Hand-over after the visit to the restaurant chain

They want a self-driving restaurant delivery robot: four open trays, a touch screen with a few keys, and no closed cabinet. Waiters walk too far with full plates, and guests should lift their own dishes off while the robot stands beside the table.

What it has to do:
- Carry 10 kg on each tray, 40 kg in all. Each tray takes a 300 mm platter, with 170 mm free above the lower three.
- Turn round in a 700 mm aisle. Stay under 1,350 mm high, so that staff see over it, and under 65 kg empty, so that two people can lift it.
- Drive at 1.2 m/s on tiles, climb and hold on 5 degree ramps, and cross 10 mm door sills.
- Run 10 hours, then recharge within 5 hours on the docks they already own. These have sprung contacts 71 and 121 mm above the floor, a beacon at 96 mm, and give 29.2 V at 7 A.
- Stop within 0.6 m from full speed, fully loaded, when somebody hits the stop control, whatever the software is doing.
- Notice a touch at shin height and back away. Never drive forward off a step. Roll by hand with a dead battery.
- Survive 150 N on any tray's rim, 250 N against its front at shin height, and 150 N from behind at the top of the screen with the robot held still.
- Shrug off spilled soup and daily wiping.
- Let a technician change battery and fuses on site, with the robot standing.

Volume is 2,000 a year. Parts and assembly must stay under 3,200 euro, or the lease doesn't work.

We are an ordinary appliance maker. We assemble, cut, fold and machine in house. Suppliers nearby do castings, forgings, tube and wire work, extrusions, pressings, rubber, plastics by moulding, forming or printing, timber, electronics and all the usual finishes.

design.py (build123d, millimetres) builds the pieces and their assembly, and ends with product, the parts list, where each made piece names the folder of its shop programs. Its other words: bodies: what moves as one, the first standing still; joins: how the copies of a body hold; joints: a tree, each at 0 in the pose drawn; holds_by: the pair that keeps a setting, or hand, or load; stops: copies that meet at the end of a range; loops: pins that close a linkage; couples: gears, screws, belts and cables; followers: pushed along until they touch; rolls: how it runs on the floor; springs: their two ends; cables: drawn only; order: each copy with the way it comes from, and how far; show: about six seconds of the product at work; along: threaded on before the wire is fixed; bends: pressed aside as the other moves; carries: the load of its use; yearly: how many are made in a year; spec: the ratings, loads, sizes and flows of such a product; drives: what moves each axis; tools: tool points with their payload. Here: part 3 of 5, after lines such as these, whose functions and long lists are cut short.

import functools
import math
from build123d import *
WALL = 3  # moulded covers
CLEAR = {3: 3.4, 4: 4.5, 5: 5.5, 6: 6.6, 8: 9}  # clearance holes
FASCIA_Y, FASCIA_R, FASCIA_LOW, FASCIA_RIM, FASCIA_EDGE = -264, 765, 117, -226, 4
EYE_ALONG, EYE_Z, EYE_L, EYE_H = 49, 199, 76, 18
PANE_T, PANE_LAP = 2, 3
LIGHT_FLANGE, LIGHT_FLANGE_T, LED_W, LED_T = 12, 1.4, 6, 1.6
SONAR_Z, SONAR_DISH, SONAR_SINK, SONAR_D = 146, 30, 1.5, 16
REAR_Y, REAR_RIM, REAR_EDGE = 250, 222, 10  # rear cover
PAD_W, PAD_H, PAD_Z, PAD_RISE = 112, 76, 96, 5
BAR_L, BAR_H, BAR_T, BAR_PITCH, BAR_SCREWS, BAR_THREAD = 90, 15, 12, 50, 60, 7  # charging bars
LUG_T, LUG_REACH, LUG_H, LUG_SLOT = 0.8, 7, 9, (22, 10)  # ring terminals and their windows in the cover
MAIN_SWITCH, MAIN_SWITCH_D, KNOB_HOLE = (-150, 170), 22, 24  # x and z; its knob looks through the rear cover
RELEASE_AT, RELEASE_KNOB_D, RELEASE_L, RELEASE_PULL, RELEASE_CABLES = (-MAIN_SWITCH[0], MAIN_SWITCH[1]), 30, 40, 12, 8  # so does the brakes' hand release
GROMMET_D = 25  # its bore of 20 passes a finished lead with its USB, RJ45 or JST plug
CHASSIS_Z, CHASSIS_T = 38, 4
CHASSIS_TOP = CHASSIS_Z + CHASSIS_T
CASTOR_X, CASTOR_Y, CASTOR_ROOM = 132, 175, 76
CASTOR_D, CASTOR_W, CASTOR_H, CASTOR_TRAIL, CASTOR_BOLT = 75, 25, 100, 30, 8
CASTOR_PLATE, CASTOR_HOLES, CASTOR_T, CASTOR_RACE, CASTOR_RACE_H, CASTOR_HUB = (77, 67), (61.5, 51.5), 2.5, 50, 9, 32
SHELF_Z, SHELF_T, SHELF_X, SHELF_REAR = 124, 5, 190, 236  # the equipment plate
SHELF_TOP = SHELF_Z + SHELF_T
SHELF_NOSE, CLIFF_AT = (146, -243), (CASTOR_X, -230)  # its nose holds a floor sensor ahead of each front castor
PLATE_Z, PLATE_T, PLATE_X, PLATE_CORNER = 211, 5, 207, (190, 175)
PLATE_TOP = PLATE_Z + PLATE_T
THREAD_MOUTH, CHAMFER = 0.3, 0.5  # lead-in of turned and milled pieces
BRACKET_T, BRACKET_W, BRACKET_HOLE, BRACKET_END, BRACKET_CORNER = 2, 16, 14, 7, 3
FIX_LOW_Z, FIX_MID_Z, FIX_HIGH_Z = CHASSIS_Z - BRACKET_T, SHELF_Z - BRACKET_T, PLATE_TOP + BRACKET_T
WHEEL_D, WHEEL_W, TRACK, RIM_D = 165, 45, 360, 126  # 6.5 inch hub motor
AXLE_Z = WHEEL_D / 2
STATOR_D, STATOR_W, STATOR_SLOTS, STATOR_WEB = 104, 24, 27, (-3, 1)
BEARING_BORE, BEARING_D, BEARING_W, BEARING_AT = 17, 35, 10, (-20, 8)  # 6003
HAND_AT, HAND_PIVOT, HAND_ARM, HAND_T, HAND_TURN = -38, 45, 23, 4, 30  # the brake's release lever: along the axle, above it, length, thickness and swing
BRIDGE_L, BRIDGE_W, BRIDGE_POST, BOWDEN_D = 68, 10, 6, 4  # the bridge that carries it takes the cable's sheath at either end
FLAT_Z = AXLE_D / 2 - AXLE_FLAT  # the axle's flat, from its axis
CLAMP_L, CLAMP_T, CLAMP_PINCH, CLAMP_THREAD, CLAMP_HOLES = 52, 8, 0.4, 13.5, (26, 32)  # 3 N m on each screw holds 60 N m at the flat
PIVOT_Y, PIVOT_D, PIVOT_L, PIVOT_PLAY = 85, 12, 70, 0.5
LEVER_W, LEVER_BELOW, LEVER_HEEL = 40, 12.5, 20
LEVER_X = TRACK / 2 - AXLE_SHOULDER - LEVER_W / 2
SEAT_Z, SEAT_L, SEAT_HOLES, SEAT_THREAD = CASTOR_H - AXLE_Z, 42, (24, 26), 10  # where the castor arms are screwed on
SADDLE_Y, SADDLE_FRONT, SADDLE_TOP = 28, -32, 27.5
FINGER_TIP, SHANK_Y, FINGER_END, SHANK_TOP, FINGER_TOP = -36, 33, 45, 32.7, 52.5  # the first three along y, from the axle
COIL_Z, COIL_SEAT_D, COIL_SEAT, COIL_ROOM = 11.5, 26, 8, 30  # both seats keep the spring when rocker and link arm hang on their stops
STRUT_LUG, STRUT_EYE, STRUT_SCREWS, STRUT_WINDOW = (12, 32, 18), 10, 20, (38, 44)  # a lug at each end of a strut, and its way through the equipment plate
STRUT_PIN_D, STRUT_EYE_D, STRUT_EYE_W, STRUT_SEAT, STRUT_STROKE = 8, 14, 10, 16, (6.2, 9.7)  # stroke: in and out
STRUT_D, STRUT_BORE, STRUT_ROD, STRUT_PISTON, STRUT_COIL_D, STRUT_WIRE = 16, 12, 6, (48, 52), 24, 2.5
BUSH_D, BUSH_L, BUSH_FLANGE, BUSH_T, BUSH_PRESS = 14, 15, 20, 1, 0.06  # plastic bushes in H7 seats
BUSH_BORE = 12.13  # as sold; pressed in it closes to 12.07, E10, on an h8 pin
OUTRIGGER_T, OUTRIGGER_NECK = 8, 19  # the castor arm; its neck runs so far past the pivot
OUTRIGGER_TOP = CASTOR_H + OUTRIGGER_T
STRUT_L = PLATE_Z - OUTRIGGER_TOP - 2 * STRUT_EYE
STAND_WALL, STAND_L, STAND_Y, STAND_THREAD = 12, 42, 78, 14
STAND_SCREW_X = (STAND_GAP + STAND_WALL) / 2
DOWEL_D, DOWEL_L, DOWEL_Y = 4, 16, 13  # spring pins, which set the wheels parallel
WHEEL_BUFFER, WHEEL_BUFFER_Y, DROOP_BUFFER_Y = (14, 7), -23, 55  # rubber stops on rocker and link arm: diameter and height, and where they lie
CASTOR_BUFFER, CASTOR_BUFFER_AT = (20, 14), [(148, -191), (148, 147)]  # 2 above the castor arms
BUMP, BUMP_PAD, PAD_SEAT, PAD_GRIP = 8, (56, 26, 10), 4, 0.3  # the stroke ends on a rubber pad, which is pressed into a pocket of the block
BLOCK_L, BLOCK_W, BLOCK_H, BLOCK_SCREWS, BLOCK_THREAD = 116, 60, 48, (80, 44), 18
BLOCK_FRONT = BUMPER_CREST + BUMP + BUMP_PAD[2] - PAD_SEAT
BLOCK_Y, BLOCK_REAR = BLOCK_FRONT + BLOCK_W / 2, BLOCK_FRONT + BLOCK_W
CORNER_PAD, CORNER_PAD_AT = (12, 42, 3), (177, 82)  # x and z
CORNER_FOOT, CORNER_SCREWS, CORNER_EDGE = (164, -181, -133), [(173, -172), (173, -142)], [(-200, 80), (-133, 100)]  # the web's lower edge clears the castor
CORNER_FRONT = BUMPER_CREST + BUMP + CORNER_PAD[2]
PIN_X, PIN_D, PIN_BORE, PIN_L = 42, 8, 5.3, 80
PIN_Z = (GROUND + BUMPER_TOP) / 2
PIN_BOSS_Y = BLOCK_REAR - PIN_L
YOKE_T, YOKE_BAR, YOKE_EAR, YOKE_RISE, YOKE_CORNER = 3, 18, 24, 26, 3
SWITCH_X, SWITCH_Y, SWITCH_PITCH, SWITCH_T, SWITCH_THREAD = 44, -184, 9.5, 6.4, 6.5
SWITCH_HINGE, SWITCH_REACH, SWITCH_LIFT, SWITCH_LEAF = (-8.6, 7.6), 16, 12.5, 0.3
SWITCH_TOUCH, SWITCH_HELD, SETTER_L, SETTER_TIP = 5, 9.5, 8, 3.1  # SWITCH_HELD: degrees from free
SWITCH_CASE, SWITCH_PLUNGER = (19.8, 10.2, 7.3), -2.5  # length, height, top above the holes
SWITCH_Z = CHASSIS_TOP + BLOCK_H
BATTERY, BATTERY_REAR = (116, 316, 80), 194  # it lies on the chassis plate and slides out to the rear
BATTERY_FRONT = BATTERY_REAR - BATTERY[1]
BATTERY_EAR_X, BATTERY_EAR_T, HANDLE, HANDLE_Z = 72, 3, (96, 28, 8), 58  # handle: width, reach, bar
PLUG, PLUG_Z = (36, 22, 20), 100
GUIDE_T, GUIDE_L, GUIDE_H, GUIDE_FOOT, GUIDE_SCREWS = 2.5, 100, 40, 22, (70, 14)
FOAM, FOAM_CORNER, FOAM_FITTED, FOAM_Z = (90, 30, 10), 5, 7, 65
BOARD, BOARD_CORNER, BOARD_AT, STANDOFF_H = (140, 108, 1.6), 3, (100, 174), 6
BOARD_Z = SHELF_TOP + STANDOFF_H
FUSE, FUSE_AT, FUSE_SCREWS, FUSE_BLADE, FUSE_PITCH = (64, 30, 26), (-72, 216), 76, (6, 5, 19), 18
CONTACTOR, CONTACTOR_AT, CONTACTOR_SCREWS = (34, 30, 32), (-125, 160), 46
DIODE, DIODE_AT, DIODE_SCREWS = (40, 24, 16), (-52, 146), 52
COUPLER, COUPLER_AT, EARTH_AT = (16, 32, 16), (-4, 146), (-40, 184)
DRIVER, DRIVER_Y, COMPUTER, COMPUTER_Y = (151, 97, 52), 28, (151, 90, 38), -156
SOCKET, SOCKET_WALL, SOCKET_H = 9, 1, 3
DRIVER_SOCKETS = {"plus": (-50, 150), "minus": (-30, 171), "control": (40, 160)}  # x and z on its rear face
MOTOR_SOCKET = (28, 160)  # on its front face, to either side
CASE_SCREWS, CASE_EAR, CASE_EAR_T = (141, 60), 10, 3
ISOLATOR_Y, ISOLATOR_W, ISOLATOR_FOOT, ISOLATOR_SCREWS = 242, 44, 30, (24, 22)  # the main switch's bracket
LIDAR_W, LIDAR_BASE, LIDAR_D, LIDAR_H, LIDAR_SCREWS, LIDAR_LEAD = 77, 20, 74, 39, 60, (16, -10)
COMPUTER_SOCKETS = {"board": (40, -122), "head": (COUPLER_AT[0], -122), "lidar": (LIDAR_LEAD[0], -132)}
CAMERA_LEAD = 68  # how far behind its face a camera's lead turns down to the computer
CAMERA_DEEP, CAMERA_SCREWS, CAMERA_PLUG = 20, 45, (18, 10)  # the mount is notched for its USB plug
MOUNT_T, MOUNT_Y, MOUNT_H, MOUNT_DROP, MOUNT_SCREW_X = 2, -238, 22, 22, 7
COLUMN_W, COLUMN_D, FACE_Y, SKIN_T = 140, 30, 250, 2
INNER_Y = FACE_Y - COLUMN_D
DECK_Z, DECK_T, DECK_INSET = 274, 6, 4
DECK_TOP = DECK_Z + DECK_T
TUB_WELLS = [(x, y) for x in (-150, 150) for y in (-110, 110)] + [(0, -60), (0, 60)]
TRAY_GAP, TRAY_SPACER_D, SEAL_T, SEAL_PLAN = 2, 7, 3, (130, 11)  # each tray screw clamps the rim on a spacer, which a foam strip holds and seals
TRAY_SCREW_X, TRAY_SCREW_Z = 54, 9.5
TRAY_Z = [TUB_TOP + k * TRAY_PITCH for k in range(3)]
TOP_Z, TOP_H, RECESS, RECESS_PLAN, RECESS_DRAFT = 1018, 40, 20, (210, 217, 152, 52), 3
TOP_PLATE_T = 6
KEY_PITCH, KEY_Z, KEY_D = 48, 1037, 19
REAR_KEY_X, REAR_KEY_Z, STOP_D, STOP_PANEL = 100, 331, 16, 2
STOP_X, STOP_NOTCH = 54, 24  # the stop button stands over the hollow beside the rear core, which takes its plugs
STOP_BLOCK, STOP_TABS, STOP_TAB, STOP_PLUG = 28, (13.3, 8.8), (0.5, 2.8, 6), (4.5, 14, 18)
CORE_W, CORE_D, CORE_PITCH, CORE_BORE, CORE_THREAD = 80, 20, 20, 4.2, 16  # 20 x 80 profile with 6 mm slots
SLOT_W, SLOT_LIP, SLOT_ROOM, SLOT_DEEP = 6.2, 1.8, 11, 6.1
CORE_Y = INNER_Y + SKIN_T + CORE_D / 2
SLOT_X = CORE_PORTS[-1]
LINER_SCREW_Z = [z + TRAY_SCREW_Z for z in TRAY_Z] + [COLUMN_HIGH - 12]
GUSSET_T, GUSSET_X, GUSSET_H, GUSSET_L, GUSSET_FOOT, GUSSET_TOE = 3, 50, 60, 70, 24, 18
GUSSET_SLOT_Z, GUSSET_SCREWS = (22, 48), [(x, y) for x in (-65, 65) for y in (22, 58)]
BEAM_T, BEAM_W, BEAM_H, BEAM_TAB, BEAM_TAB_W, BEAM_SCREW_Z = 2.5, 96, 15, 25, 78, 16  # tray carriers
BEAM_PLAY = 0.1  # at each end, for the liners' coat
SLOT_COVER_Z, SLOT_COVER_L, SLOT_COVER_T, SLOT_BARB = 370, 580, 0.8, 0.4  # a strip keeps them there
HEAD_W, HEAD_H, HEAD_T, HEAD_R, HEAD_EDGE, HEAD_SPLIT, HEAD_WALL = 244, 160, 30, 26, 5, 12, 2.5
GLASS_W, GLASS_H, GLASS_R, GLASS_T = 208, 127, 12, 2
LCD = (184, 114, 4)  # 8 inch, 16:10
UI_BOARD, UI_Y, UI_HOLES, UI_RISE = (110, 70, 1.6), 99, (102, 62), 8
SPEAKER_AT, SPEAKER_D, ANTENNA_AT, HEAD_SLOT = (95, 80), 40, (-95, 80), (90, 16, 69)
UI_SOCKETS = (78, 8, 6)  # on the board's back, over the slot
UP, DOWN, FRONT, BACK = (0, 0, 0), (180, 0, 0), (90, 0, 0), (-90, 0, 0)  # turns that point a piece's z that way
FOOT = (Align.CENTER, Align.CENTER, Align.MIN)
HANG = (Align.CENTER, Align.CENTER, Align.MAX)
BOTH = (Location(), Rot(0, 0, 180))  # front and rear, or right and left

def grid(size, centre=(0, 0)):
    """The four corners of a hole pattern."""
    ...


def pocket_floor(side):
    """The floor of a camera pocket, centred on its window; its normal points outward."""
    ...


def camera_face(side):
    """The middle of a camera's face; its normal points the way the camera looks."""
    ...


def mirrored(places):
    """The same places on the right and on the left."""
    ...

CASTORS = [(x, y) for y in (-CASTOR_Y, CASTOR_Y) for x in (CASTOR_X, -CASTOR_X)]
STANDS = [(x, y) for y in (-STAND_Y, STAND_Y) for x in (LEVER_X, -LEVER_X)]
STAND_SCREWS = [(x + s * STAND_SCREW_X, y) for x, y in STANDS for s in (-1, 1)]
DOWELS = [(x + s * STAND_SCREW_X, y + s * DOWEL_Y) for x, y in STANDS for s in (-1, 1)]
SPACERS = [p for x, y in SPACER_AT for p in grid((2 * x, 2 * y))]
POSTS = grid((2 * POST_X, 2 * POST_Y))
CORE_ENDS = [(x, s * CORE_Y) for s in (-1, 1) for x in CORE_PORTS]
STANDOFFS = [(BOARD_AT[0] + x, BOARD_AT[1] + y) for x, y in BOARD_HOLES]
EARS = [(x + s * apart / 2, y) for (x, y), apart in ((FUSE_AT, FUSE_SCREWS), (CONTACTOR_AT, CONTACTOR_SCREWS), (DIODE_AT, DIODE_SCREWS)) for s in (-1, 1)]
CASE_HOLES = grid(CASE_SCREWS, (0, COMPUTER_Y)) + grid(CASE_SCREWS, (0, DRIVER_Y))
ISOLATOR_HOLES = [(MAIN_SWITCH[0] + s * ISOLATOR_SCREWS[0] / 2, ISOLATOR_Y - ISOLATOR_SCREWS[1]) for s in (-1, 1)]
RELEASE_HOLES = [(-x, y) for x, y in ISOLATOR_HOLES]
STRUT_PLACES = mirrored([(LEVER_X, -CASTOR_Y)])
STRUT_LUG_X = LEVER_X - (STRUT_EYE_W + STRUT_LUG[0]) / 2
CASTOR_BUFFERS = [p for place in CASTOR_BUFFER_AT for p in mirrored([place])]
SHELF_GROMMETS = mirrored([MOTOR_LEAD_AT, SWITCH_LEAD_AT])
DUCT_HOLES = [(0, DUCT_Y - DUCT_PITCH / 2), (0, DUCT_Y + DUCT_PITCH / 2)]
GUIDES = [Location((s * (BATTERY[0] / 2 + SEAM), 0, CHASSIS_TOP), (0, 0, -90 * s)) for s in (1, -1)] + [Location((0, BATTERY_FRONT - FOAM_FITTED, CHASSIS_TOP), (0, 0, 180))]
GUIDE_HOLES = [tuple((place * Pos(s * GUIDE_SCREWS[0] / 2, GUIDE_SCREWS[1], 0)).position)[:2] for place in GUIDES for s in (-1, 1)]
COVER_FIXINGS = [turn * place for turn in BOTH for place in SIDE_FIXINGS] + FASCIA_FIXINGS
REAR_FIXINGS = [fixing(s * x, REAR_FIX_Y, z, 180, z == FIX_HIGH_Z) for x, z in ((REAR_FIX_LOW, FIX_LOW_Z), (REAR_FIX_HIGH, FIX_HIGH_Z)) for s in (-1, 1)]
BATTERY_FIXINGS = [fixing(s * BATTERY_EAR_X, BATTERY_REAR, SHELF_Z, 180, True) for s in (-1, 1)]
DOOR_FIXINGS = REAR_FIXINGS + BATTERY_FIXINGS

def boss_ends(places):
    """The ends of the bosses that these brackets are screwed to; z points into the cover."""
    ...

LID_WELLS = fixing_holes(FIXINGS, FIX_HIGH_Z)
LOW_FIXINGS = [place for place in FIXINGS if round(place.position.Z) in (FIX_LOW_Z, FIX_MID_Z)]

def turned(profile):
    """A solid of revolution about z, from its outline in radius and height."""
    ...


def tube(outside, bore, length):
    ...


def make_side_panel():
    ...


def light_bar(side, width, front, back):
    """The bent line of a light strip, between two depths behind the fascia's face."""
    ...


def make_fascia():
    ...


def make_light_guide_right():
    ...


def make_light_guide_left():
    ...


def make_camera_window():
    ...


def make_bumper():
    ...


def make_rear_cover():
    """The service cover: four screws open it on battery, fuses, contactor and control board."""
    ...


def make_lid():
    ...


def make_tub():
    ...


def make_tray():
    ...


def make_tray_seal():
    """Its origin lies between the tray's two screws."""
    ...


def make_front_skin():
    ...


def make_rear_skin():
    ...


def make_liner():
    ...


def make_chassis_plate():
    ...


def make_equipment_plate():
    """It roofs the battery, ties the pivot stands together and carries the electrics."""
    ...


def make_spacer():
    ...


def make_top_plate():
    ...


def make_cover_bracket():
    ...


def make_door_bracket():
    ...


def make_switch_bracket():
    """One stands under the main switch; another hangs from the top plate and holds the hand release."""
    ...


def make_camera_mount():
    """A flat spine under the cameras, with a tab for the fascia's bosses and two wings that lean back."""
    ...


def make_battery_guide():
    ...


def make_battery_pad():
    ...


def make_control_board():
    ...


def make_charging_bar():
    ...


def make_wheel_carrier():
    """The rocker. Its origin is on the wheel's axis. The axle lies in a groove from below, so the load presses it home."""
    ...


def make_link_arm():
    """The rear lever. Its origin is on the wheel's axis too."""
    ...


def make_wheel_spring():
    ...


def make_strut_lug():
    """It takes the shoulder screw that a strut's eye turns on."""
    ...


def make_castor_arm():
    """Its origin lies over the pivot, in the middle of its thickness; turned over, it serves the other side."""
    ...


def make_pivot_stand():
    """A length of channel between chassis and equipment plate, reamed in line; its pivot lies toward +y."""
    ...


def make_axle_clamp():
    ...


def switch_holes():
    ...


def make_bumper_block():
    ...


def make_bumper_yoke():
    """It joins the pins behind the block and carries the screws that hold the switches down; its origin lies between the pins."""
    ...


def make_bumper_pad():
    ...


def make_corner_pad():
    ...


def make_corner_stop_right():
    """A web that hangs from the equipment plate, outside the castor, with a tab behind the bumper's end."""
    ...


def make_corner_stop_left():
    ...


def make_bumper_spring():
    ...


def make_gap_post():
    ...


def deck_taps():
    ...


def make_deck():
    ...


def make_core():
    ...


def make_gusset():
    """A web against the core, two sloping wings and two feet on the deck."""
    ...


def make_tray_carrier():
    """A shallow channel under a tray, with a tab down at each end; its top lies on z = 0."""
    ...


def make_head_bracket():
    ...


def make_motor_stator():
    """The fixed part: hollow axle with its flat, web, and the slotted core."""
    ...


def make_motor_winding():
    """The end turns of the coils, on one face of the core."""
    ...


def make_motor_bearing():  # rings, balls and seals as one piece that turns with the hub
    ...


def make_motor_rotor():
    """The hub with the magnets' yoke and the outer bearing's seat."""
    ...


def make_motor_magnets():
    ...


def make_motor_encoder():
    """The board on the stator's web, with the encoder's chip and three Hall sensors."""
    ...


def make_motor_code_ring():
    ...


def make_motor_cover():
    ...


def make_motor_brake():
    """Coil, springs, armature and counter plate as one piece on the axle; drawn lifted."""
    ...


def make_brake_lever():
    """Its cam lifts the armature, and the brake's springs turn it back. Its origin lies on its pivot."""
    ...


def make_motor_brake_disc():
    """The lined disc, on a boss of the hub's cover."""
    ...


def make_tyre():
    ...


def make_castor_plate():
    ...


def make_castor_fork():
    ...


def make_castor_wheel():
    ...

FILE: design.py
# ================================================================ bought: coil-over strut, z from its lower eye to its upper one
def strut_end():
    """An eye about the x axis, with its neck and the spring's seat."""
    with BuildPart() as end:
        with BuildSketch(Plane.YZ):
            Circle(STRUT_EYE_D / 2)
            Rectangle(STRUT_EYE_W, STRUT_SEAT, align=(Align.CENTER, Align.MIN))
            Circle(STRUT_PIN_D / 2 + 0.03, mode=Mode.SUBTRACT)
        extrude(amount=STRUT_EYE_W / 2 - 0.3, both=True)
        with Locations((0, 0, STRUT_SEAT)):
            Cylinder(STRUT_COIL_D / 2 + 1, 2, align=HANG)
            Cylinder(STRUT_COIL_D / 2 - STRUT_WIRE - 0.3, STRUT_WIRE, align=FOOT)
    return end.part


def make_strut_rod():
    low, high = STRUT_PISTON
    with BuildPart() as rod:
        add(strut_end())
        add(turned([(0, STRUT_SEAT), (STRUT_ROD / 2, STRUT_SEAT), (STRUT_ROD / 2, low), (STRUT_BORE / 2 - 0.03, low), (STRUT_BORE / 2 - 0.03, high), (0, high)]))
    return rod.part


def make_strut_body():
    low, high, gland, top = STRUT_PISTON[0] - STRUT_STROKE[1], STRUT_PISTON[1] + STRUT_STROKE[0], STRUT_ROD / 2 + 0.03, STRUT_L - STRUT_SEAT
    with BuildPart() as body:
        with Locations(Location((0, 0, STRUT_L), DOWN)):
            add(strut_end())
        add(turned([(gland, low - STRUT_ROD), (STRUT_D / 2, low - STRUT_ROD), (STRUT_D / 2, top), (0, top), (0, high), (STRUT_BORE / 2, high), (STRUT_BORE / 2, low), (gland, low)]))
    return body.part


def make_strut_spring():
    return tube(STRUT_COIL_D, STRUT_COIL_D - 2 * STRUT_WIRE, STRUT_L - 2 * STRUT_SEAT)


# ================================================================ bought: electrics
def socket():
    """A shroud with a key, which stands on z = 0."""
    with BuildPart() as shroud:
        with BuildSketch():
            Rectangle(SOCKET, SOCKET)
            Rectangle(SOCKET - 2 * SOCKET_WALL, SOCKET - 2 * SOCKET_WALL, mode=Mode.SUBTRACT)
            with Locations((SOCKET / 2 - SOCKET_WALL, SOCKET / 2 - SOCKET_WALL)):
                Rectangle(2 * SOCKET_WALL, 2 * SOCKET_WALL)
        extrude(amount=SOCKET_H)
    return shroud.part


def make_battery():
    """Its origin is under the middle of its rear face, which has the handle, the socket and two ears."""
    width, reach, bar = HANDLE
    ear_z = SHELF_Z - BRACKET_HOLE - CHASSIS_TOP
    with BuildPart() as pack:
        Box(*BATTERY, align=(Align.CENTER, Align.MAX, Align.MIN))
        fillet(pack.edges().filter_by(Axis.Z).group_by(Axis.Y)[0], 8)
        with BuildSketch(Plane.XZ):
            with Locations((0, ear_z)):
                RectangleRounded(2 * BATTERY_EAR_X + BRACKET_W, BRACKET_W, BRACKET_CORNER)
                with GridLocations(2 * BATTERY_EAR_X, 0, 2, 1):
                    Circle(CLEAR[5] / 2, mode=Mode.SUBTRACT)
            with Locations((0, PLUG_Z - CHASSIS_TOP)):
                Rectangle(PLUG[0] + 4, PLUG[2] + 4)
                Rectangle(PLUG[0], PLUG[2], mode=Mode.SUBTRACT)
        extrude(amount=-BATTERY_EAR_T)
        with BuildSketch(Plane.XY.offset(HANDLE_Z - CHASSIS_TOP)):
            RectangleRounded(width, 2 * reach, 1.5 * bar)
            RectangleRounded(width - 2 * bar, 2 * (reach - bar), bar / 2, mode=Mode.SUBTRACT)
        extrude(amount=bar / 2, both=True)
    return pack.part


def make_battery_plug():
    """Keyed and latched; its leads leave upward."""
    with BuildPart() as plug:
        Box(*PLUG, align=(Align.CENTER, Align.MIN, Align.CENTER))
        fillet(plug.edges().filter_by(Axis.Z).group_by(Axis.Y)[-1], 4)
    return plug.part


def finned_case(size, sockets):
    length, width, height = size
    with BuildPart() as case:
        Box(length, width, CASE_EAR_T, align=FOOT)
        Box(length - 2 * CASE_EAR, width, height, align=FOOT)
        with Locations((0, 0, height)):
            with GridLocations(8, 0, 13, 1):
                Box(4, width / 3, 8, align=HANG, mode=Mode.SUBTRACT)
        with Locations(*sockets):
            add(socket())
        with Locations(*grid(CASE_SCREWS)):
            Hole(CLEAR[4] / 2)
    return case.part


def make_motor_driver():
    at_rear = [Location((x, DRIVER[1] / 2, z - SHELF_TOP), BACK) for x, z in DRIVER_SOCKETS.values()]
    return finned_case(DRIVER, at_rear + [Location((x, -DRIVER[1] / 2, z - SHELF_TOP), FRONT) for x, z in mirrored([MOTOR_SOCKET])])


def make_computer():
    cameras = [tuple((camera_face(s) * Pos(0, 0, -CAMERA_LEAD)).position)[:2] for s in (1, -1)]
    return finned_case(COMPUTER, [Pos(x, y - COMPUTER_Y, COMPUTER[2]) for x, y in (*COMPUTER_SOCKETS.values(), *cameras)])


def make_ethernet_coupler():
    with BuildPart() as coupler:
        Box(*COUPLER, align=FOOT)
        fillet(coupler.edges().filter_by(Axis.Y).group_by(Axis.Z)[-1], 2)
    return coupler.part


def eared_block(size, apart):
    with BuildPart() as block:
        Box(*size, align=FOOT)
        fillet(block.edges().group_by(Axis.Z)[-1], 2)
        with BuildSketch():
            SlotCenterToCenter(apart, 10)
        extrude(amount=CASE_EAR_T)
        with GridLocations(apart, 0, 2, 1):
            Hole(CLEAR[3] / 2)
    return block.part

def make_fuse_holder():
    """Its three blade fuses pull out toward the rear cover; the negative bus lies on top."""
    with BuildPart() as holder:
        add(eared_block(FUSE, FUSE_SCREWS))
        with Locations(*[(k * FUSE_PITCH, FUSE[1] / 2, FUSE[2] / 2) for k in (-1, 0, 1)]):
            Box(*FUSE_BLADE, align=(Align.CENTER, Align.MIN, Align.CENTER))
    return holder.part


def make_contactor():
    return eared_block(CONTACTOR, CONTACTOR_SCREWS)


def make_charge_diode():
    return eared_block(DIODE, DIODE_SCREWS)


def ring_terminal(bore):
    with BuildPart() as terminal:
        with BuildSketch():
            Circle(4)
            Rectangle(LUG_REACH, 4, align=(Align.MIN, Align.CENTER))
            Circle(4.3 / 2, mode=Mode.SUBTRACT)
        extrude(amount=LUG_T)
        with Locations((LUG_REACH, 0)):
            Cylinder(bore / 2 + 0.6, LUG_H, align=FOOT)
        with Locations((LUG_REACH, 0, LUG_H)):
            Hole(bore / 2, LUG_H - 2)
    return terminal.part


def make_ring_terminal():
    return ring_terminal(3.4)


def make_earth_terminal():
    return ring_terminal(4.8)


def make_lidar():
    with BuildPart() as lidar:
        with BuildSketch():
            RectangleRounded(LIDAR_W, LIDAR_W, 12)
        extrude(amount=LIDAR_BASE)
        Cylinder(LIDAR_D / 2, LIDAR_H, align=FOOT)
        fillet(lidar.edges().group_by(Axis.Z)[-1], 4)
        with Locations(*grid((LIDAR_SCREWS,) * 2)):
            Hole(3 / 2, 7)
        with Locations(LIDAR_LEAD):  # its lead leaves in a recess
            Hole(GROMMET_D / 2 + 3, CASE_EAR_T)
    return lidar.part


def make_depth_camera():
    with BuildPart() as camera:
        with BuildSketch():
            SlotOverall(EYE_L, EYE_H)
        extrude(amount=CAMERA_DEEP)
        with Locations((0, 0, CAMERA_DEEP)):
            with GridLocations(25, 0, 3, 1):
                Hole(4.5, 1)
        with GridLocations(CAMERA_SCREWS, 0, 2, 1):
            Hole(3 / 2, 6)
    return camera.part


def make_range_sensor():
    return turned([(0, 0.4), (7, 0.4), (7, 1.2), (9.5, 1.2), (9.5, 0), (SONAR_D / 2, 0), (SONAR_D / 2, -24), (0, -24)])


def panel_nut(bore, flats, height=3):
    with BuildPart() as nut:
        with BuildSketch():
            RegularPolygon(flats / 2, 6, major_radius=False)
            Circle(bore / 2, mode=Mode.SUBTRACT)
        extrude(amount=height)
    return nut.part


def make_sensor_nut():
    return panel_nut(SONAR_D, 19)


def make_light_strip_right():
    return light_bar(1, LED_W, WALL + LIGHT_FLANGE_T, WALL + LIGHT_FLANGE_T + LED_T)


def make_light_strip_left():
    return light_bar(-1, LED_W, WALL + LIGHT_FLANGE_T, WALL + LIGHT_FLANGE_T + LED_T)


def make_main_switch():
    return turned([(0, 1), (8, 1), (8, 6), (6, 6), (6, 9), (11, 9), (11, -WALL), (17, -WALL), (17, -38), (0, -38)])


def make_main_switch_knob():
    with BuildPart() as knob:
        add(turned([(0, 1), (7.9, 1), (7.9, 5.9), (5.9, 5.9), (5.9, 9.2), (10, 9.2), (10, 11), (0, 11)]))
        with Locations((0, 0, 11)):
            Box(5, 19, 5, align=FOOT)
    return knob.part


def make_main_switch_nut():
    return panel_nut(22, 27, 4)


def make_release_body():
    """It goes through its bracket from outside. Its slider draws both cables and opens a contact; a detent keeps it out."""
    r, back = MAIN_SWITCH_D / 2, 4 - RELEASE_L
    front = back + 6 + RELEASE_PULL
    with BuildPart() as body:
        add(turned([(0, -RELEASE_L), (r, -RELEASE_L), (r, 0), (r + 3, 0), (r + 3, 3), (4.05, 3), (4.05, front), (8.05, front), (8.05, back), (0, back)]))
        with Locations(*[(s * RELEASE_CABLES / 2, 0, back) for s in (-1, 1)]):
            Hole(BOWDEN_D / 2 + 0.1, 4)
    return body.part


def make_release_knob():
    r, back = RELEASE_KNOB_D / 2, 4 - RELEASE_L
    return turned([(0, back), (8, back), (8, back + 6), (4, back + 6), (4, 17), (r, 19), (r, 22), (r - 2, 24), (0, 24)])


def make_key_body():
    with BuildPart() as body:
        add(turned([(0, -3.1), (7.35, -3.1), (7.35, 2), (10.2, 2), (11, 1.2), (11, 0), (KEY_D / 2, 0), (KEY_D / 2, -16), (8.5, -16), (8.5, -30), (0, -30)]))
        with Locations((0, 0, -30)):
            with GridLocations(4.75, 0, 3, 1):
                Box(0.5, 2.8, 7, align=HANG)
    return body.part


def make_key_cap():
    return turned([(0, -0.5), (7.25, -0.5), (7.25, 2), (6.95, 2.3), (0, 2.3)])


def make_key_nut():
    with BuildPart() as nut:
        with Locations(Location((0, 0, -SKIN_T), DOWN)):
            add(panel_nut(KEY_D + 0.08, 22))
    return nut.part


def make_stop_body():  # the stop button and its pieces
    return turned([(0, 0), (6.7, 0), (6.7, 5), (9, 5), (10, 4), (10, 0), (STOP_D / 2, 0), (STOP_D / 2, -9.5), (0, -9.5)])


def make_stop_head():
    with BuildPart() as head:
        add(turned([(0, 4.2), (6.55, 4.2), (6.55, 13), (15, 13), (15, 27), (0, 27)]))
        fillet(head.edges().group_by(Axis.Z)[-1], 7)
    return head.part


def make_stop_nut():
    with BuildPart() as nut:
        with Locations((0, 0, -STOP_PANEL)):
            Cylinder(10, 4, align=HANG)
            with PolarLocations(10, 12):
                Cylinder(1, 4, align=HANG, mode=Mode.SUBTRACT)
        Hole(STOP_D / 2)
    return nut.part


def make_stop_contacts():
    with BuildPart() as contacts:
        with Locations((0, 0, -9.5)):
            Box(20, 20, 6, align=HANG)
            Box(17.8, 17.3, STOP_BLOCK - 9.5, align=HANG)
        with Locations((0, 0, -STOP_BLOCK)):
            with GridLocations(*STOP_TABS, 2, 2):
                Box(*STOP_TAB, align=HANG)
    return contacts.part


def make_stop_plug():
    """An insulated housing with the two receptacles of one contact."""
    with BuildPart() as housing:
        Box(*STOP_PLUG, align=HANG)
        with GridLocations(0, STOP_TABS[1], 1, 2):
            Box(*STOP_TAB, align=HANG, mode=Mode.SUBTRACT)
    return housing.part


def make_switch_case():  # the bumper's microswitch
    length, height, top = SWITCH_CASE
    with BuildPart() as case:
        with Locations((0, top - height / 2, 0)):
            Box(length, height, SWITCH_T, align=FOOT)
        chamfer(case.edges().filter_by(Axis.Z), 0.4)
        with GridLocations(SWITCH_PITCH, 0, 2, 1):
            Hole(2.35 / 2)
        with Locations((SWITCH_PLUNGER, top - 1.4, SWITCH_T / 2)):  # the plunger's guide
            Box(2.9, 2.8, 2.1, mode=Mode.SUBTRACT)
        with Locations((*SWITCH_HINGE, SWITCH_T / 2)):
            Cylinder(0.65, 3.8, mode=Mode.SUBTRACT)
        with BuildSketch(Plane.XY.offset(SWITCH_T - 1.2)):  # joint of case and cover
            with Locations((0, top - height / 2)):
                Rectangle(length, height)
                Rectangle(length - 0.4, height - 0.4, mode=Mode.SUBTRACT)
        extrude(amount=0.15, mode=Mode.SUBTRACT)
    return case.part


def make_switch_lever():
    under = (SWITCH_PLUNGER - SWITCH_HINGE[0]) * math.tan(math.radians(SWITCH_LIFT)) + SWITCH_HINGE[1] - 0.1
    with BuildPart() as lever:
        with Locations(Location((*SWITCH_HINGE, SWITCH_T / 2), (0, 0, SWITCH_LIFT))):
            Cylinder(0.6, 3.6)
            Box(SWITCH_REACH, SWITCH_LEAF, 3.6, align=(Align.MIN, Align.CENTER, Align.CENTER))
        with Locations(Location((SWITCH_PLUNGER, under, SWITCH_T / 2), FRONT)):
            Cylinder(1, under - SWITCH_CASE[2] + 1, align=FOOT)
    return lever.part


def make_switch_terminals():
    foot, places = SWITCH_CASE[2] - SWITCH_CASE[1], (-8, 0.8, 8)
    with BuildPart() as tabs:
        with Locations(*[(x, foot - 3.2, SWITCH_T / 2) for x in places]):
            Box(0.5, 6.4, 3.2)
        with Locations(*[Location((x, foot - 4.2, SWITCH_T / 2), (0, 90, 0)) for x in places]):
            Cylinder(0.8, 2, mode=Mode.SUBTRACT)
    return tabs.part


def make_display():
    with BuildPart() as display:
        with BuildSketch():
            RectangleRounded(GLASS_W, GLASS_H, GLASS_R)
        extrude(amount=-GLASS_T)
        with Locations((0, 0, -GLASS_T)):
            Box(*LCD, align=HANG)
    return display.part


def make_android_board():
    with BuildPart() as board:
        Box(*UI_BOARD, align=FOOT)
        with Locations((0, 6, UI_BOARD[2])):  # shield can
            Box(44, 34, 3, align=FOOT)
        with Locations((0, HEAD_SLOT[2] - UI_Y, 0)):
            Box(*UI_SOCKETS, align=HANG)
        with Locations(*grid(UI_HOLES)):
            Hole(3.2 / 2)
    return board.part


def make_loudspeaker():
    r = SPEAKER_D / 2
    return turned([(r, 0), (r - 2.6, 0), (6, 2.4), (0, 1.4), (0, 7), (8.5, 7), (8.5, 4), (r - 3, 3.5), (r - 2, 1.2), (r, 1.2)])


def make_antenna():
    with BuildPart() as antenna:
        Box(14, 50, 1, align=FOOT)
    return antenna.part


# ================================================================ bought: fasteners and bushes
def screw(d, length, head, drive):
    """A screw from the outline of its head; the face that bears lies on z = 0."""
    tip = 0.12 * min(d, 5)
    with BuildPart() as part:
        add(turned([(0, -length), (d / 2 - tip, -length), (d / 2, tip - length), (d / 2, 0), *head, (0, head[-1][1])]))
        with BuildSketch(Plane.XY.offset(head[-1][1])):
            RegularPolygon(drive / 2, 6, major_radius=False)
        extrude(amount=-0.55 * head[-1][1], mode=Mode.SUBTRACT)
    return part.part


@functools.cache
def make_button_screw(d, length):  # ISO 7380
    across_head, high, key = {3: (5.7, 1.65, 2), 4: (7.6, 2.2, 2.5), 5: (9.5, 2.75, 3), 6: (10.5, 3.3, 4), 8: (14, 4.4, 5)}[d]
    r = across_head / 2
    return screw(d, length, [(r, 0), (r, 0.15 * high), (0.9 * r, 0.42 * high), (0.7 * r, 0.78 * high), (0.48 * r, high)], key)


@functools.cache
def make_cap_screw(d, length):  # ISO 4762
    r, key = {2: (1.9, 1.5), 5: (4.25, 4), 6: (5, 5)}[d]
    return screw(d, length, [(r, 0), (r, 0.9 * d), (r - 0.1 * d, d)], key)


@functools.cache
def make_tapping_screw(d, length):
    r, high = 0.95 * d, 0.83 * d
    with BuildPart() as part:
        add(turned([(0, -length), (0.1 * d, -length), (d / 2, 0.8 * d - length), (d / 2, 0), (r, 0), (r, 0.55 * high), (0.65 * r, high), (0, high)]))
        with Locations((0, 0, high), Location((0, 0, high), (0, 0, 90))):
            Box(d, 0.2 * d, high, mode=Mode.SUBTRACT)
    return part.part


def make_lock_nut():  # ISO 7040 M8
    with BuildPart() as nut:
        add(panel_nut(8, 13, 6.8))
        with Locations((0, 0, 6.8)):
            Cone(6.1, 5.2, 2.4, align=FOOT)
        Hole(4)
    return nut.part


def make_clinch_nut():
    return turned([(2, -0.9), (2.7, -0.9), (2.7, 0), (3.95, 0), (3.95, 2), (2, 2)])


def make_slot_nut():
    """A sprung ball presses on the slot's floor, so that it stays where it is put."""
    with BuildPart() as nut:
        with BuildSketch(Plane.XZ):
            Polygon((-5.2, 0), (-5.2, -1.4), (-3, -3.7), (3, -3.7), (5.2, -1.4), (5.2, 0), align=None)
        extrude(amount=8, both=True)
        Hole(5 / 2)
        with Locations((0, 5.5, SLOT_LIP - SLOT_DEEP + 1.5)):
            Sphere(1.5)
    return nut.part


def make_standoff():
    with BuildPart() as standoff:
        Cylinder(0.59 * 5.5, STANDOFF_H, align=FOOT)
        chamfer(standoff.edges().filter_by(GeomType.CIRCLE), 0.44)
        with BuildSketch():
            RegularPolygon(5.5 / 2, 6, major_radius=False, rotation=30)
        extrude(amount=STANDOFF_H, mode=Mode.INTERSECT)
        with Locations((0, 0, STANDOFF_H)):
            Hole(3 / 2, 4.5)
        add(turned([(0, 0), (1.175, 0), (1.175, -0.75), (1.5, -0.75), (1.5, -5.7), (1.2, -6), (0, -6)]))  # M3 stud with its undercut
    return standoff.part


def make_bumper_pin():
    return tube(PIN_D, PIN_BORE, PIN_L)


def make_parallel_pin(d, length):  # ISO 2338
    return turned([(0, 0), (0.4 * d, 0), (d / 2, 0.1 * d), (d / 2, length - 0.1 * d), (0.4 * d, length), (0, length)])


def make_spring_pin():  # ISO 8752, as it sits in its hole
    with BuildPart() as pin:
        Cylinder(DOWEL_D / 2, DOWEL_L, align=HANG)
        chamfer(pin.edges().filter_by(GeomType.CIRCLE), 0.75, 0.4)
        Hole(DOWEL_D / 2 - 0.8)
        Box(0.48, DOWEL_D, DOWEL_L, align=(Align.CENTER, Align.MAX, Align.MAX), mode=Mode.SUBTRACT)
    return pin.part


@functools.cache
def make_set_screw(d, length):  # ISO 4026; its top lies on z = 0
    tip, key = {4: (SETTER_TIP, 2), 6: (4.8, 3)}[d]
    with BuildPart() as part:
        add(turned([(0, -length), (tip / 2, -length), (d / 2, (d - tip) / 2 - length), (d / 2, 0), (0, 0)]))
        with BuildSketch():
            RegularPolygon(key / 2, 6, major_radius=False)
        extrude(amount=-0.4 * length, mode=Mode.SUBTRACT)
    return part.part


def make_buffer(d, height):
    return turned([(0, 0), (d / 2, 0), (0.42 * d, -height), (0, -height)])


def make_castor_buffer():
    """It hangs from z = 0 by its M5 stud."""
    with BuildPart() as buffer:
        add(make_buffer(*CASTOR_BUFFER))
        Cylinder(5 / 2, SHELF_T, align=FOOT)
    return buffer.part


def make_shoulder_screw():  # ISO 7379, with an M6 thread; its shoulder stands on z = 0
    r, high = STRUT_PIN_D / 2, STRUT_EYE_W + 5.5
    with BuildPart() as part:
        add(turned([(0, -11), (2.4, -11), (3, -10.4), (3, 0), (r, 0), (r, STRUT_EYE_W), (6.5, STRUT_EYE_W), (6.5, high - CHAMFER), (6.5 - CHAMFER, high), (0, high)]))
        with BuildSketch(Plane.XY.offset(high)):
            RegularPolygon(4 / 2, 6, major_radius=False)
        extrude(amount=-3.3, mode=Mode.SUBTRACT)
    return part.part


def make_tray_spacer():
    return tube(TRAY_SPACER_D, 4.3, TRAY_GAP)


def make_slot_cover():
    """A strip whose two barbed legs snap behind a slot's lips; the core's face lies on x = 0."""
    t, half, tip = SLOT_COVER_T, SLOT_W / 2, -SLOT_LIP - 1
    side = [(t, half + 1), (0, half + 1), (0, half), (-SLOT_LIP, half), (-SLOT_LIP, half + SLOT_BARB), (tip, half - 0.2), (tip, half - t), (0, half - t)]
    with BuildPart() as cover:
        with BuildSketch():
            Polygon(*side, *[(x, -y) for x, y in side[::-1]], align=None)
        extrude(amount=SLOT_COVER_L)
    return cover.part


def make_insert():  # without the knurl, which melts into the boss
    return turned([(2.5, 0), (3, 0), (3, -8), (2.5, -8)])


def make_guide_bush():
    low, r, bore, flange = BUSH_T - BUSH_L, (BUSH_D + BUSH_PRESS) / 2, BUSH_BORE / 2, BUSH_FLANGE / 2
    return turned([(bore, low), (r - 0.4, low), (r, low + 0.8), (r, 0), (flange, 0), (flange, BUSH_T), (bore, BUSH_T)])


def make_grommet(d, panel):
    """Its flange lies on z = 0; below the panel it has a lip with a lead-in cone."""
    r, bore = d / 2, d / 2 - 2.5
    return turned([(bore, 2), (bore, -panel - 2.5), (r - 0.5, -panel - 2.5), (r + 1.5, -panel - 0.5), (r + 1.5, -panel), (r, -panel), (r, 0), (r + 2.5, 0), (r + 2.5, 2)])


# ================================================================ places
def standing(places, z, way=UP):
    return [Location((x, y, z), way) for x, y in places]


def on_both(places):
    """The same places at front and rear, or right and left."""
    return [turn * place for turn in BOTH for place in places]


AXLES = [Pos(s * LEVER_X, 0, AXLE_Z) for s in (1, -1)]  # the origin of rocker and link arm
PIVOTS = [Location((x, math.copysign(PIVOT_Y, y), AXLE_Z), (0, 90, 0)) for x, y in STANDS]
STAND_FEET = [Location((x, y, CHASSIS_TOP), (0, 0, 180 * (y < 0))) for x, y in STANDS]
OUTRIGGERS = [Location((x, math.copysign(PIVOT_Y, y), CASTOR_H + OUTRIGGER_T / 2), (180 * (y < 0), 180 * (x < 0), 0)) for x, y in STANDS]
STRUTS = standing(STRUT_PLACES, OUTRIGGER_TOP + STRUT_EYE)
STRUT_LUGS = [Location((s * STRUT_LUG_X, -CASTOR_Y, z), (0, 0, 90 - 90 * s)) * Rot(way) for z, way in ((OUTRIGGER_TOP, UP), (PLATE_Z, DOWN)) for s in (1, -1)]
MOTORS = on_both([Location((TRACK / 2, 0, AXLE_Z), (0, 90, 0))])
HAND_LEVERS = [place * Pos(-HAND_PIVOT, 0, HAND_AT) for place in MOTORS]
CASTOR_TOPS = standing(CASTORS, CASTOR_H)
FORKS = standing(CASTORS, CASTOR_H, (0, 0, -90))  # trailing
CASTOR_BOLTS = [p for place in CASTORS for p in grid(CASTOR_HOLES, place)]
SWITCHES = [Pos(SWITCH_X, SWITCH_Y, SWITCH_Z), Location((-SWITCH_X, SWITCH_Y, SWITCH_Z + SWITCH_T), (0, 180, 0))]  # both levers point outward
HELD_DOWN = Pos(*SWITCH_HINGE) * Rot(0, 0, -SWITCH_HELD) * Pos(*SWITCH_HINGE).inverse()
LEVER_FACE = SWITCH_HINGE[1] + SWITCH_LEAF / 2 + (SWITCH_TOUCH + SETTER_TIP / 2 - SWITCH_HINGE[0]) * math.tan(math.radians(SWITCH_LIFT - SWITCH_HELD))
SETTERS = [place * Location((SWITCH_TOUCH, LEVER_FACE + SETTER_L, SWITCH_T / 2), BACK) for place in SWITCHES]
PINS = [Location((s * PIN_X, PIN_BOSS_Y, PIN_Z), BACK) for s in (1, -1)]
TERMINALS = [Location((0, REAR_Y + PAD_RISE, PAD_Z + s * BAR_PITCH / 2), FRONT) for s in (1, -1)]
RECEIVER = Location((0, REAR_Y + PAD_RISE, PAD_Z), BACK)
SONAR = Location((0, FASCIA_Y + SONAR_SINK, SONAR_Z), FRONT)
ISOLATOR = Location((MAIN_SWITCH[0], ISOLATOR_Y, MAIN_SWITCH[1]), BACK)
RELEASE = Location((RELEASE_AT[0], ISOLATOR_Y, RELEASE_AT[1]), BACK)
CLIFFS = standing(mirrored([CLIFF_AT]), SHELF_Z, DOWN)
KEYS = [Location((k * KEY_PITCH, -FACE_Y, KEY_Z), FRONT) for k in (-1, 0, 1)] + [Location((s * REAR_KEY_X, FACE_Y, REAR_KEY_Z), BACK) for s in (-1, 1)]
STOP = Pos(STOP_X, CORE_Y, TOP_Z + TOP_H)
CORE_FACE = -INNER_Y - SKIN_T
GUSSET_SLOTS = on_both([Location((s * SLOT_X, CORE_FACE, DECK_TOP + z), BACK) for z in GUSSET_SLOT_Z for s in (-1, 1)])
BEAM_SLOTS = [turn * Location((s * SLOT_X, CORE_FACE, z - BEAM_SCREW_Z), BACK) for z in TRAY_Z[1:] for turn in BOTH for s in (-1, 1)]
LINER_HOLES = [turn * Location((s * TRAY_SCREW_X, -INNER_Y, z), BACK) for z in LINER_SCREW_Z for turn in BOTH for s in (-1, 1)]
HEAD_FLOOR = HEAD_WALL - HEAD_T

if __name__ == "__main__":
    side_panel, spacer, bracket, door_bracket, guide = make_side_panel(), make_spacer(), make_cover_bracket(), make_door_bracket(), make_battery_guide()
    carrier, link_arm, castor_arm, stand, clamp, guide_bush = make_wheel_carrier(), make_link_arm(), make_castor_arm(), make_pivot_stand(), make_axle_clamp(), make_guide_bush()
    pivot_pin, dowel, wheel_spring, lug, shoulder_screw = make_parallel_pin(PIVOT_D, PIVOT_L), make_spring_pin(), make_wheel_spring(), make_strut_lug(), make_shoulder_screw()
    strut_body, strut_rod, strut_spring, brake_lever, switch_bracket = make_strut_body(), make_strut_rod(), make_strut_spring(), make_brake_lever(), make_switch_bracket()
    corner_pad, tray_spacer, slot_cover, stop_plug = make_corner_pad(), make_tray_spacer(), make_slot_cover(), make_stop_plug()
    wheel_buffer, castor_buffer, brake, brake_disc = make_buffer(*WHEEL_BUFFER), make_castor_buffer(), make_motor_brake(), make_motor_brake_disc()
    stator, winding, bearing, rotor, motor_cover, tyre = make_motor_stator(), make_motor_winding(), make_motor_bearing(), make_motor_rotor(), make_motor_cover(), make_tyre()
    castor_plate, castor_fork, castor_wheel = make_castor_plate(), make_castor_fork(), make_castor_wheel()
    pin, insert, bumper_spring, switch_case, switch_lever = make_bumper_pin(), make_insert(), make_bumper_spring(), make_switch_case(), make_switch_lever()
    window, camera, bar, gap_post, core, gusset = make_camera_window(), make_depth_camera(), make_charging_bar(), make_gap_post(), make_core(), make_gusset()
    liner, beam, tray, arm, key_body, key_cap, key_nut = make_liner(), make_tray_carrier(), make_tray(), make_head_bracket(), make_key_body(), make_key_cap(), make_key_nut()
    lock_nut, clinch_nut, slot_nut, standoff, terminal, seal = make_lock_nut(), make_clinch_nut(), make_slot_nut(), make_standoff(), make_ring_terminal(), make_tray_seal()
    plate_grommet, barrel, barrel_nut = make_grommet(GROMMET_D, PLATE_T), make_range_sensor(), make_sensor_nut()
    switch_terminals, magnets, encoder, code_ring = make_switch_terminals(), make_motor_magnets(), make_motor_encoder(), make_motor_code_ring()
    m4, short_m4, m5, m6, m8, tapping = *(make_button_screw(*size) for size in ((4, 8), (4, 6), (5, 8), (6, 16), (8, 16))), make_tapping_screw(3.5, 9.5)
    assembly = Compound(children=[
        Pos(0, 0, CHASSIS_Z) * make_chassis_plate(),  # Chassis plate-1
        *[p * stand for p in STAND_FEET],  # Pivot stand
        *[p * dowel for p in standing(DOWELS, CHASSIS_Z, DOWN)],  # Stand pin
        *[p * m6 for p in standing(STAND_SCREWS, CHASSIS_Z, DOWN) + standing(STAND_SCREWS, SHELF_TOP)],  # Frame screw
        *[p * Pos(0, 0, -PIVOT_L / 2) * pivot_pin for p in PIVOTS],  # Pivot pin
        *[p * Location((STAND_SCREW_X, STAND_L / 2, AXLE_Z - CHASSIS_TOP), BACK) * make_set_screw(6, 8) for p in STAND_FEET],  # Pivot screw
        *[p * Rot(way) * Pos(0, 0, LEVER_W / 2) * guide_bush for p in PIVOTS for way in (UP, DOWN)],  # Guide bush
        *[p * carrier for p in AXLES],  # Wheel carrier
        *[p * link_arm for p in AXLES],  # Link arm
        *[p * Pos(0, 0, COIL_Z) * wheel_spring for p in AXLES],  # Wheel spring
        *[p * castor_arm for p in OUTRIGGERS],  # Castor arm
        *[q * m6 for p in PIVOTS for q in standing(grid(SEAT_HOLES, tuple(p.position)), OUTRIGGER_TOP)],  # Arm screw
        *[p * lug for p in STRUT_LUGS],  # Strut lug
        *[p * Pos(0, s * STRUT_SCREWS / 2, STRUT_LUG[2]) * make_button_screw(5, 25) for p in STRUT_LUGS for s in (-1, 1)],  # Lug screw
        *[p * Location((STRUT_LUG[0] / 2, 0, STRUT_EYE), (0, 90, 0)) * shoulder_screw for p in STRUT_LUGS],  # Strut screw
        *[p * strut_body for p in STRUTS],  # Strut body
        *[p * strut_rod for p in STRUTS],  # Strut rod
        *[p * Pos(0, 0, STRUT_SEAT) * strut_spring for p in STRUTS],  # Strut spring
        *[p * castor_plate for p in CASTOR_TOPS],  # Castor plate
        *[p * castor_fork for p in FORKS],  # Castor fork
        *[p * castor_wheel for p in FORKS],  # Castor wheel
        *[p * make_button_screw(CASTOR_BOLT, 10) for p in standing(CASTOR_BOLTS, CASTOR_H - CASTOR_T, DOWN)],  # Castor screw
        *[p * Pos(0, 0, FLAT_Z - CLAMP_T) * clamp for p in AXLES],  # Axle clamp
        *[p * q * make_cap_screw(6, 20) for p in AXLES for q in standing(grid(CLAMP_HOLES), FLAT_Z - CLAMP_T, DOWN)],  # Clamp screw
        *[p * stator for p in MOTORS],  # Motor stator
        *[p * Rot(way) * Pos(0, 0, STATOR_W / 2) * winding for p in MOTORS for way in (UP, DOWN)],  # Motor winding
        *[p * Location((0, 0, STATOR_WEB[0]), DOWN) * encoder for p in MOTORS],  # Motor encoder
        *[p * Pos(0, 0, z) * bearing for p in MOTORS for z in BEARING_AT],  # Motor bearing
        *[p * rotor for p in MOTORS],  # Motor rotor
        *[p * magnets for p in MOTORS],  # Motor magnets
        *[p * Pos(0, 0, BEARING_AT[0] + BEARING_W) * code_ring for p in MOTORS],  # Motor code ring
        *[p * motor_cover for p in MOTORS],  # Motor cover
        *[p * brake for p in MOTORS],  # Motor brake
        *[p * brake_disc for p in MOTORS],  # Motor brake disc
        *[p * brake_lever for p in HAND_LEVERS],  # Brake lever
        *[p * tyre for p in MOTORS],  # Tyre
        *[p * guide for p in GUIDES],  # Battery guide
        *[p * m4 for p in standing(GUIDE_HOLES, CHASSIS_TOP + GUIDE_T)],  # Guide screw
        Location((0, BATTERY_FRONT - FOAM_FITTED, FOAM_Z), BACK) * make_battery_pad(),  # Battery pad-1
        Pos(0, BATTERY_REAR, CHASSIS_TOP) * make_battery(),  # Battery-1
        Pos(0, BATTERY_REAR, PLUG_Z) * make_battery_plug(),  # Battery plug-1
        *[p * Pos(0, 0, BATTERY_EAR_T) * m4 for p in boss_ends(BATTERY_FIXINGS)],  # Battery screw
        Pos(0, 0, SHELF_Z) * make_equipment_plate(),  # Equipment plate-1
        *[p * Location((0, y, z), DOWN) * wheel_buffer for y, z in ((WHEEL_BUFFER_Y, SADDLE_TOP), (DROOP_BUFFER_Y, SHANK_TOP)) for p in AXLES],  # Wheel buffer
        *[p * castor_buffer for p in standing(CASTOR_BUFFERS, SHELF_Z)],  # Castor buffer
        *[p * barrel for p in CLIFFS],  # Floor sensor
        *[p * Location((0, 0, -SHELF_T), DOWN) * barrel_nut for p in CLIFFS],  # Floor sensor nut
        Location() * make_corner_stop_right(),  # Corner stop right-1
        Location() * make_corner_stop_left(),  # Corner stop left-1
        *[p * m5 for p in standing(mirrored(CORNER_SCREWS), SHELF_TOP)],  # Corner screw
        *[Location((x, CORNER_FRONT, z), FRONT) * corner_pad for x, z in mirrored([CORNER_PAD_AT])],  # Corner pad
        *[p * spacer for p in standing(SPACERS, SHELF_TOP)],  # Spacer
        *[p * m8 for p in standing(SPACERS, SHELF_Z, DOWN) + standing(SPACERS, PLATE_TOP)],  # Spacer screw
        *[p * standoff for p in standing(STANDOFFS, SHELF_TOP)],  # Standoff
        Pos(*BOARD_AT, BOARD_Z) * make_control_board(),  # Control board-1

        *[p * make_button_screw(3, 5) for p in standing(STANDOFFS, BOARD_Z + BOARD[2])],  # Board screw
        Pos(*FUSE_AT, SHELF_TOP) * make_fuse_holder(),  # Fuse holder-1
        Pos(*CONTACTOR_AT, SHELF_TOP) * make_contactor(),  # Contactor-1
        Pos(*DIODE_AT, SHELF_TOP) * make_charge_diode(),  # Charge diode-1
        *[p * make_button_screw(3, 8) for p in standing(EARS, SHELF_TOP + CASE_EAR_T)],  # Ear screw
        Pos(*COUPLER_AT, SHELF_TOP) * make_ethernet_coupler(),  # Ethernet coupler-1
        Pos(*EARTH_AT, SHELF_TOP) * make_earth_terminal(),  # Earth terminal-1
        Pos(*EARTH_AT, SHELF_TOP + LUG_T) * short_m4,  # Earth screw-1
        Location((MAIN_SWITCH[0], ISOLATOR_Y, SHELF_TOP), (0, 0, 180)) * switch_bracket,  # Switch bracket-1
        Location((RELEASE_AT[0], ISOLATOR_Y, PLATE_Z), DOWN) * switch_bracket,  # Switch bracket-2
        Pos(0, DRIVER_Y, SHELF_TOP) * make_motor_driver(),  # Motor driver-1
        Pos(0, COMPUTER_Y, SHELF_TOP) * make_computer(),  # Computer-1
        *[p * m4 for p in standing(CASE_HOLES, SHELF_TOP + CASE_EAR_T) + standing(ISOLATOR_HOLES, SHELF_TOP + WALL) + standing(RELEASE_HOLES, PLATE_Z - WALL, DOWN)],  # Case screw
        Pos(0, 0, PLATE_Z) * make_top_plate(),  # Top plate-1
        *[p * plate_grommet for p in standing(DUCT_HOLES + [LIDAR_LEAD], PLATE_TOP) + standing(SHELF_GROMMETS, SHELF_TOP)],  # Plate grommet
        Pos(0, 0, PLATE_TOP) * make_lidar(),  # Lidar-1
        *[p * make_button_screw(3, 10) for p in standing(grid((LIDAR_SCREWS,) * 2), PLATE_Z, DOWN)],  # Lidar screw
        *[p * gap_post for p in standing(POSTS, PLATE_TOP)],  # Gap post
        *[p * lock_nut for p in standing(POSTS, PLATE_Z, DOWN) + standing(POSTS, DECK_TOP)],  # Post nut
        *[turn * side_panel for turn in BOTH],  # Side panel
        Location() * make_rear_cover(),  # Rear cover-1
        Location() * make_fascia(),  # Fascia-1
        *[p * bracket for p in COVER_FIXINGS],  # Cover bracket
        *[p * door_bracket for p in DOOR_FIXINGS],  # Door bracket
        *[p * Pos(0, 0, WALL) * m4 for p in boss_ends(REAR_FIXINGS)],  # Door screw
        *[p * Location((0, 0, -BRACKET_T), DOWN) * tapping for p in boss_ends(COVER_FIXINGS)],  # Boss screw
        *[p * short_m4 for p in [q * Location((0, BRACKET_HOLE, 0), DOWN) for q in LOW_FIXINGS] + [q * Pos(0, BRACKET_HOLE, BRACKET_T) for q in BATTERY_FIXINGS]],  # Bracket screw
        Location() * make_light_guide_right(),  # Light guide right-1
        Location() * make_light_guide_left(),  # Light guide left-1
        Location() * make_light_strip_right(),  # Light strip right-1
        Location() * make_light_strip_left(),  # Light strip left-1
        *[pocket_floor(s) * Pos(0, 0, -WALL - PANE_T) * window for s in (1, -1)],  # Camera window
        *[camera_face(s) * Pos(0, 0, -CAMERA_DEEP) * camera for s in (1, -1)],  # Depth camera
        Location() * make_camera_mount(),  # Camera mount-1
        *[camera_face(s) * Location((k * CAMERA_SCREWS / 2, 0, -CAMERA_DEEP - MOUNT_T), DOWN) * make_button_screw(3, 6) for s in (1, -1) for k in (-1, 1)],  # Camera screw
        *[Location((s * MOUNT_SCREW_X, MOUNT_Y + MOUNT_T, EYE_Z), BACK) * make_tapping_screw(3.5, 22) for s in (-1, 1)],  # Mount screw
        SONAR * barrel,  # Range sensor-1
        SONAR * Location((0, 0, -WALL), DOWN) * barrel_nut,  # Sensor nut-1
        RECEIVER * barrel,  # Dock receiver-1
        RECEIVER * Location((0, 0, -WALL), DOWN) * barrel_nut,  # Receiver nut-1
        *[Location((0, REAR_Y + PAD_RISE, PAD_Z + s * BAR_PITCH / 2), BACK) * bar for s in (1, -1)],  # Charging bar
        *[Location((x, REAR_Y + PAD_RISE - WALL, z), FRONT) * m4 for x, z in grid((BAR_SCREWS, BAR_PITCH), (0, PAD_Z))],  # Bar screw
        *[p * terminal for p in TERMINALS],  # Ring terminal
        *[p * Pos(0, 0, LUG_T) * short_m4 for p in TERMINALS],  # Terminal screw
        ISOLATOR * make_main_switch(),  # Main switch-1
        ISOLATOR * make_main_switch_knob(),  # Main switch knob-1
        ISOLATOR * make_main_switch_nut(),  # Main switch nut-1
        RELEASE * make_release_body(),  # Release body-1
        RELEASE * make_release_knob(),  # Release knob-1
        RELEASE * Location((0, 0, -WALL), DOWN) * make_main_switch_nut(),  # Release nut-1
        Location() * make_bumper(),  # Bumper-1
        Pos(0, BLOCK_Y, CHASSIS_TOP) * make_bumper_block(),  # Bumper block-1
        Location((0, BLOCK_FRONT + PAD_SEAT, PIN_Z), FRONT) * make_bumper_pad(),  # Bumper pad-1
        *[p * make_button_screw(6, 20) for p in standing(grid(BLOCK_SCREWS, (0, BLOCK_Y)), CHASSIS_Z, DOWN)],  # Block screw
        *[p * pin for p in PINS],  # Bumper pin
        *[p * insert for p in PINS],  # Insert
        *[p * bumper_spring for p in PINS],  # Bumper spring
        Location((0, BLOCK_REAR + YOKE_T, PIN_Z), FRONT) * make_bumper_yoke(),  # Bumper yoke-1
        *[p * Pos(0, 0, PIN_L + YOKE_T) * make_cap_screw(5, 90) for p in PINS],  # Yoke screw
        *[p * make_set_screw(4, SETTER_L) for p in SETTERS],  # Switch setter
        *[p * switch_case for p in SWITCHES],  # Bumper switch
        *[p * HELD_DOWN * switch_lever for p in SWITCHES],  # Switch lever
        *[p * switch_terminals for p in SWITCHES],  # Switch terminals
        *[p * make_cap_screw(2, 12) for p in standing(switch_holes(), SWITCH_Z + SWITCH_T)],  # Switch screw
        Location() * make_lid(),  # Lid-1
        *[p * make_button_screw(4, 10) for p in standing(LID_WELLS, FIX_HIGH_Z + WALL)],  # Lid screw
        Pos(0, 0, DECK_Z) * make_deck(),  # Deck-1
        *[p * core for p in on_both([Pos(0, -CORE_Y, DECK_TOP)])],  # Core
        *[p * make_button_screw(5, 16) for p in standing(CORE_ENDS, DECK_Z, DOWN) + standing(CORE_ENDS, TOP_Z + TOP_PLATE_T)],  # Core screw
        *[Location((s * CORE_W / 2, end * CORE_Y, SLOT_COVER_Z), (0, 0, 90 - 90 * s)) * slot_cover for s, end in ((1, -1), (-1, -1), (1, 1))],  # Slot cover
        *[p * gusset for p in on_both([Pos(0, CORE_FACE, DECK_TOP)])],  # Gusset
        *[p * Pos(0, 0, -SLOT_LIP) * slot_nut for p in GUSSET_SLOTS + BEAM_SLOTS],  # Slot nut
        *[p * Pos(0, 0, GUSSET_T) * m5 for p in GUSSET_SLOTS],  # Gusset screw
        *[p * m5 for p in standing([p for d, p in deck_taps() if d == 5], DECK_TOP + GUSSET_T)],  # Foot screw
        Location() * make_tub(),  # Tub-1
        *[p * m4 for p in standing(TUB_WELLS, DECK_TOP + WALL)],  # Tub screw
        *[p * liner for p in on_both([Pos(0, -INNER_Y, 0)])],  # Liner
        *[Pos(0, 0, z) * beam for z in TRAY_Z[1:]],  # Tray carrier
        *[p * Pos(0, 0, SKIN_T + BEAM_PLAY + BEAM_T) * make_button_screw(5, 10) for p in BEAM_SLOTS],  # Carrier screw
        Pos(0, -FACE_Y, 0) * make_front_skin(),  # Front skin-1
        BOTH[1] * Pos(0, -FACE_Y, 0) * make_rear_skin(),  # Rear skin-1
        *[p * Rot(DOWN) * clinch_nut for p in [q * Pos(0, 0, -2 * SKIN_T) for q in LINER_HOLES] + [q * Pos(0, 0, -BRACKET_T) for q in boss_ends(DOOR_FIXINGS)]],  # Clinch nut
        *[Pos(0, 0, z) * tray for z in TRAY_Z],  # Tray
        *[turn * Location((0, -INNER_Y, z + TRAY_SCREW_Z), BACK) * seal for turn in BOTH for z in TRAY_Z],  # Tray seal
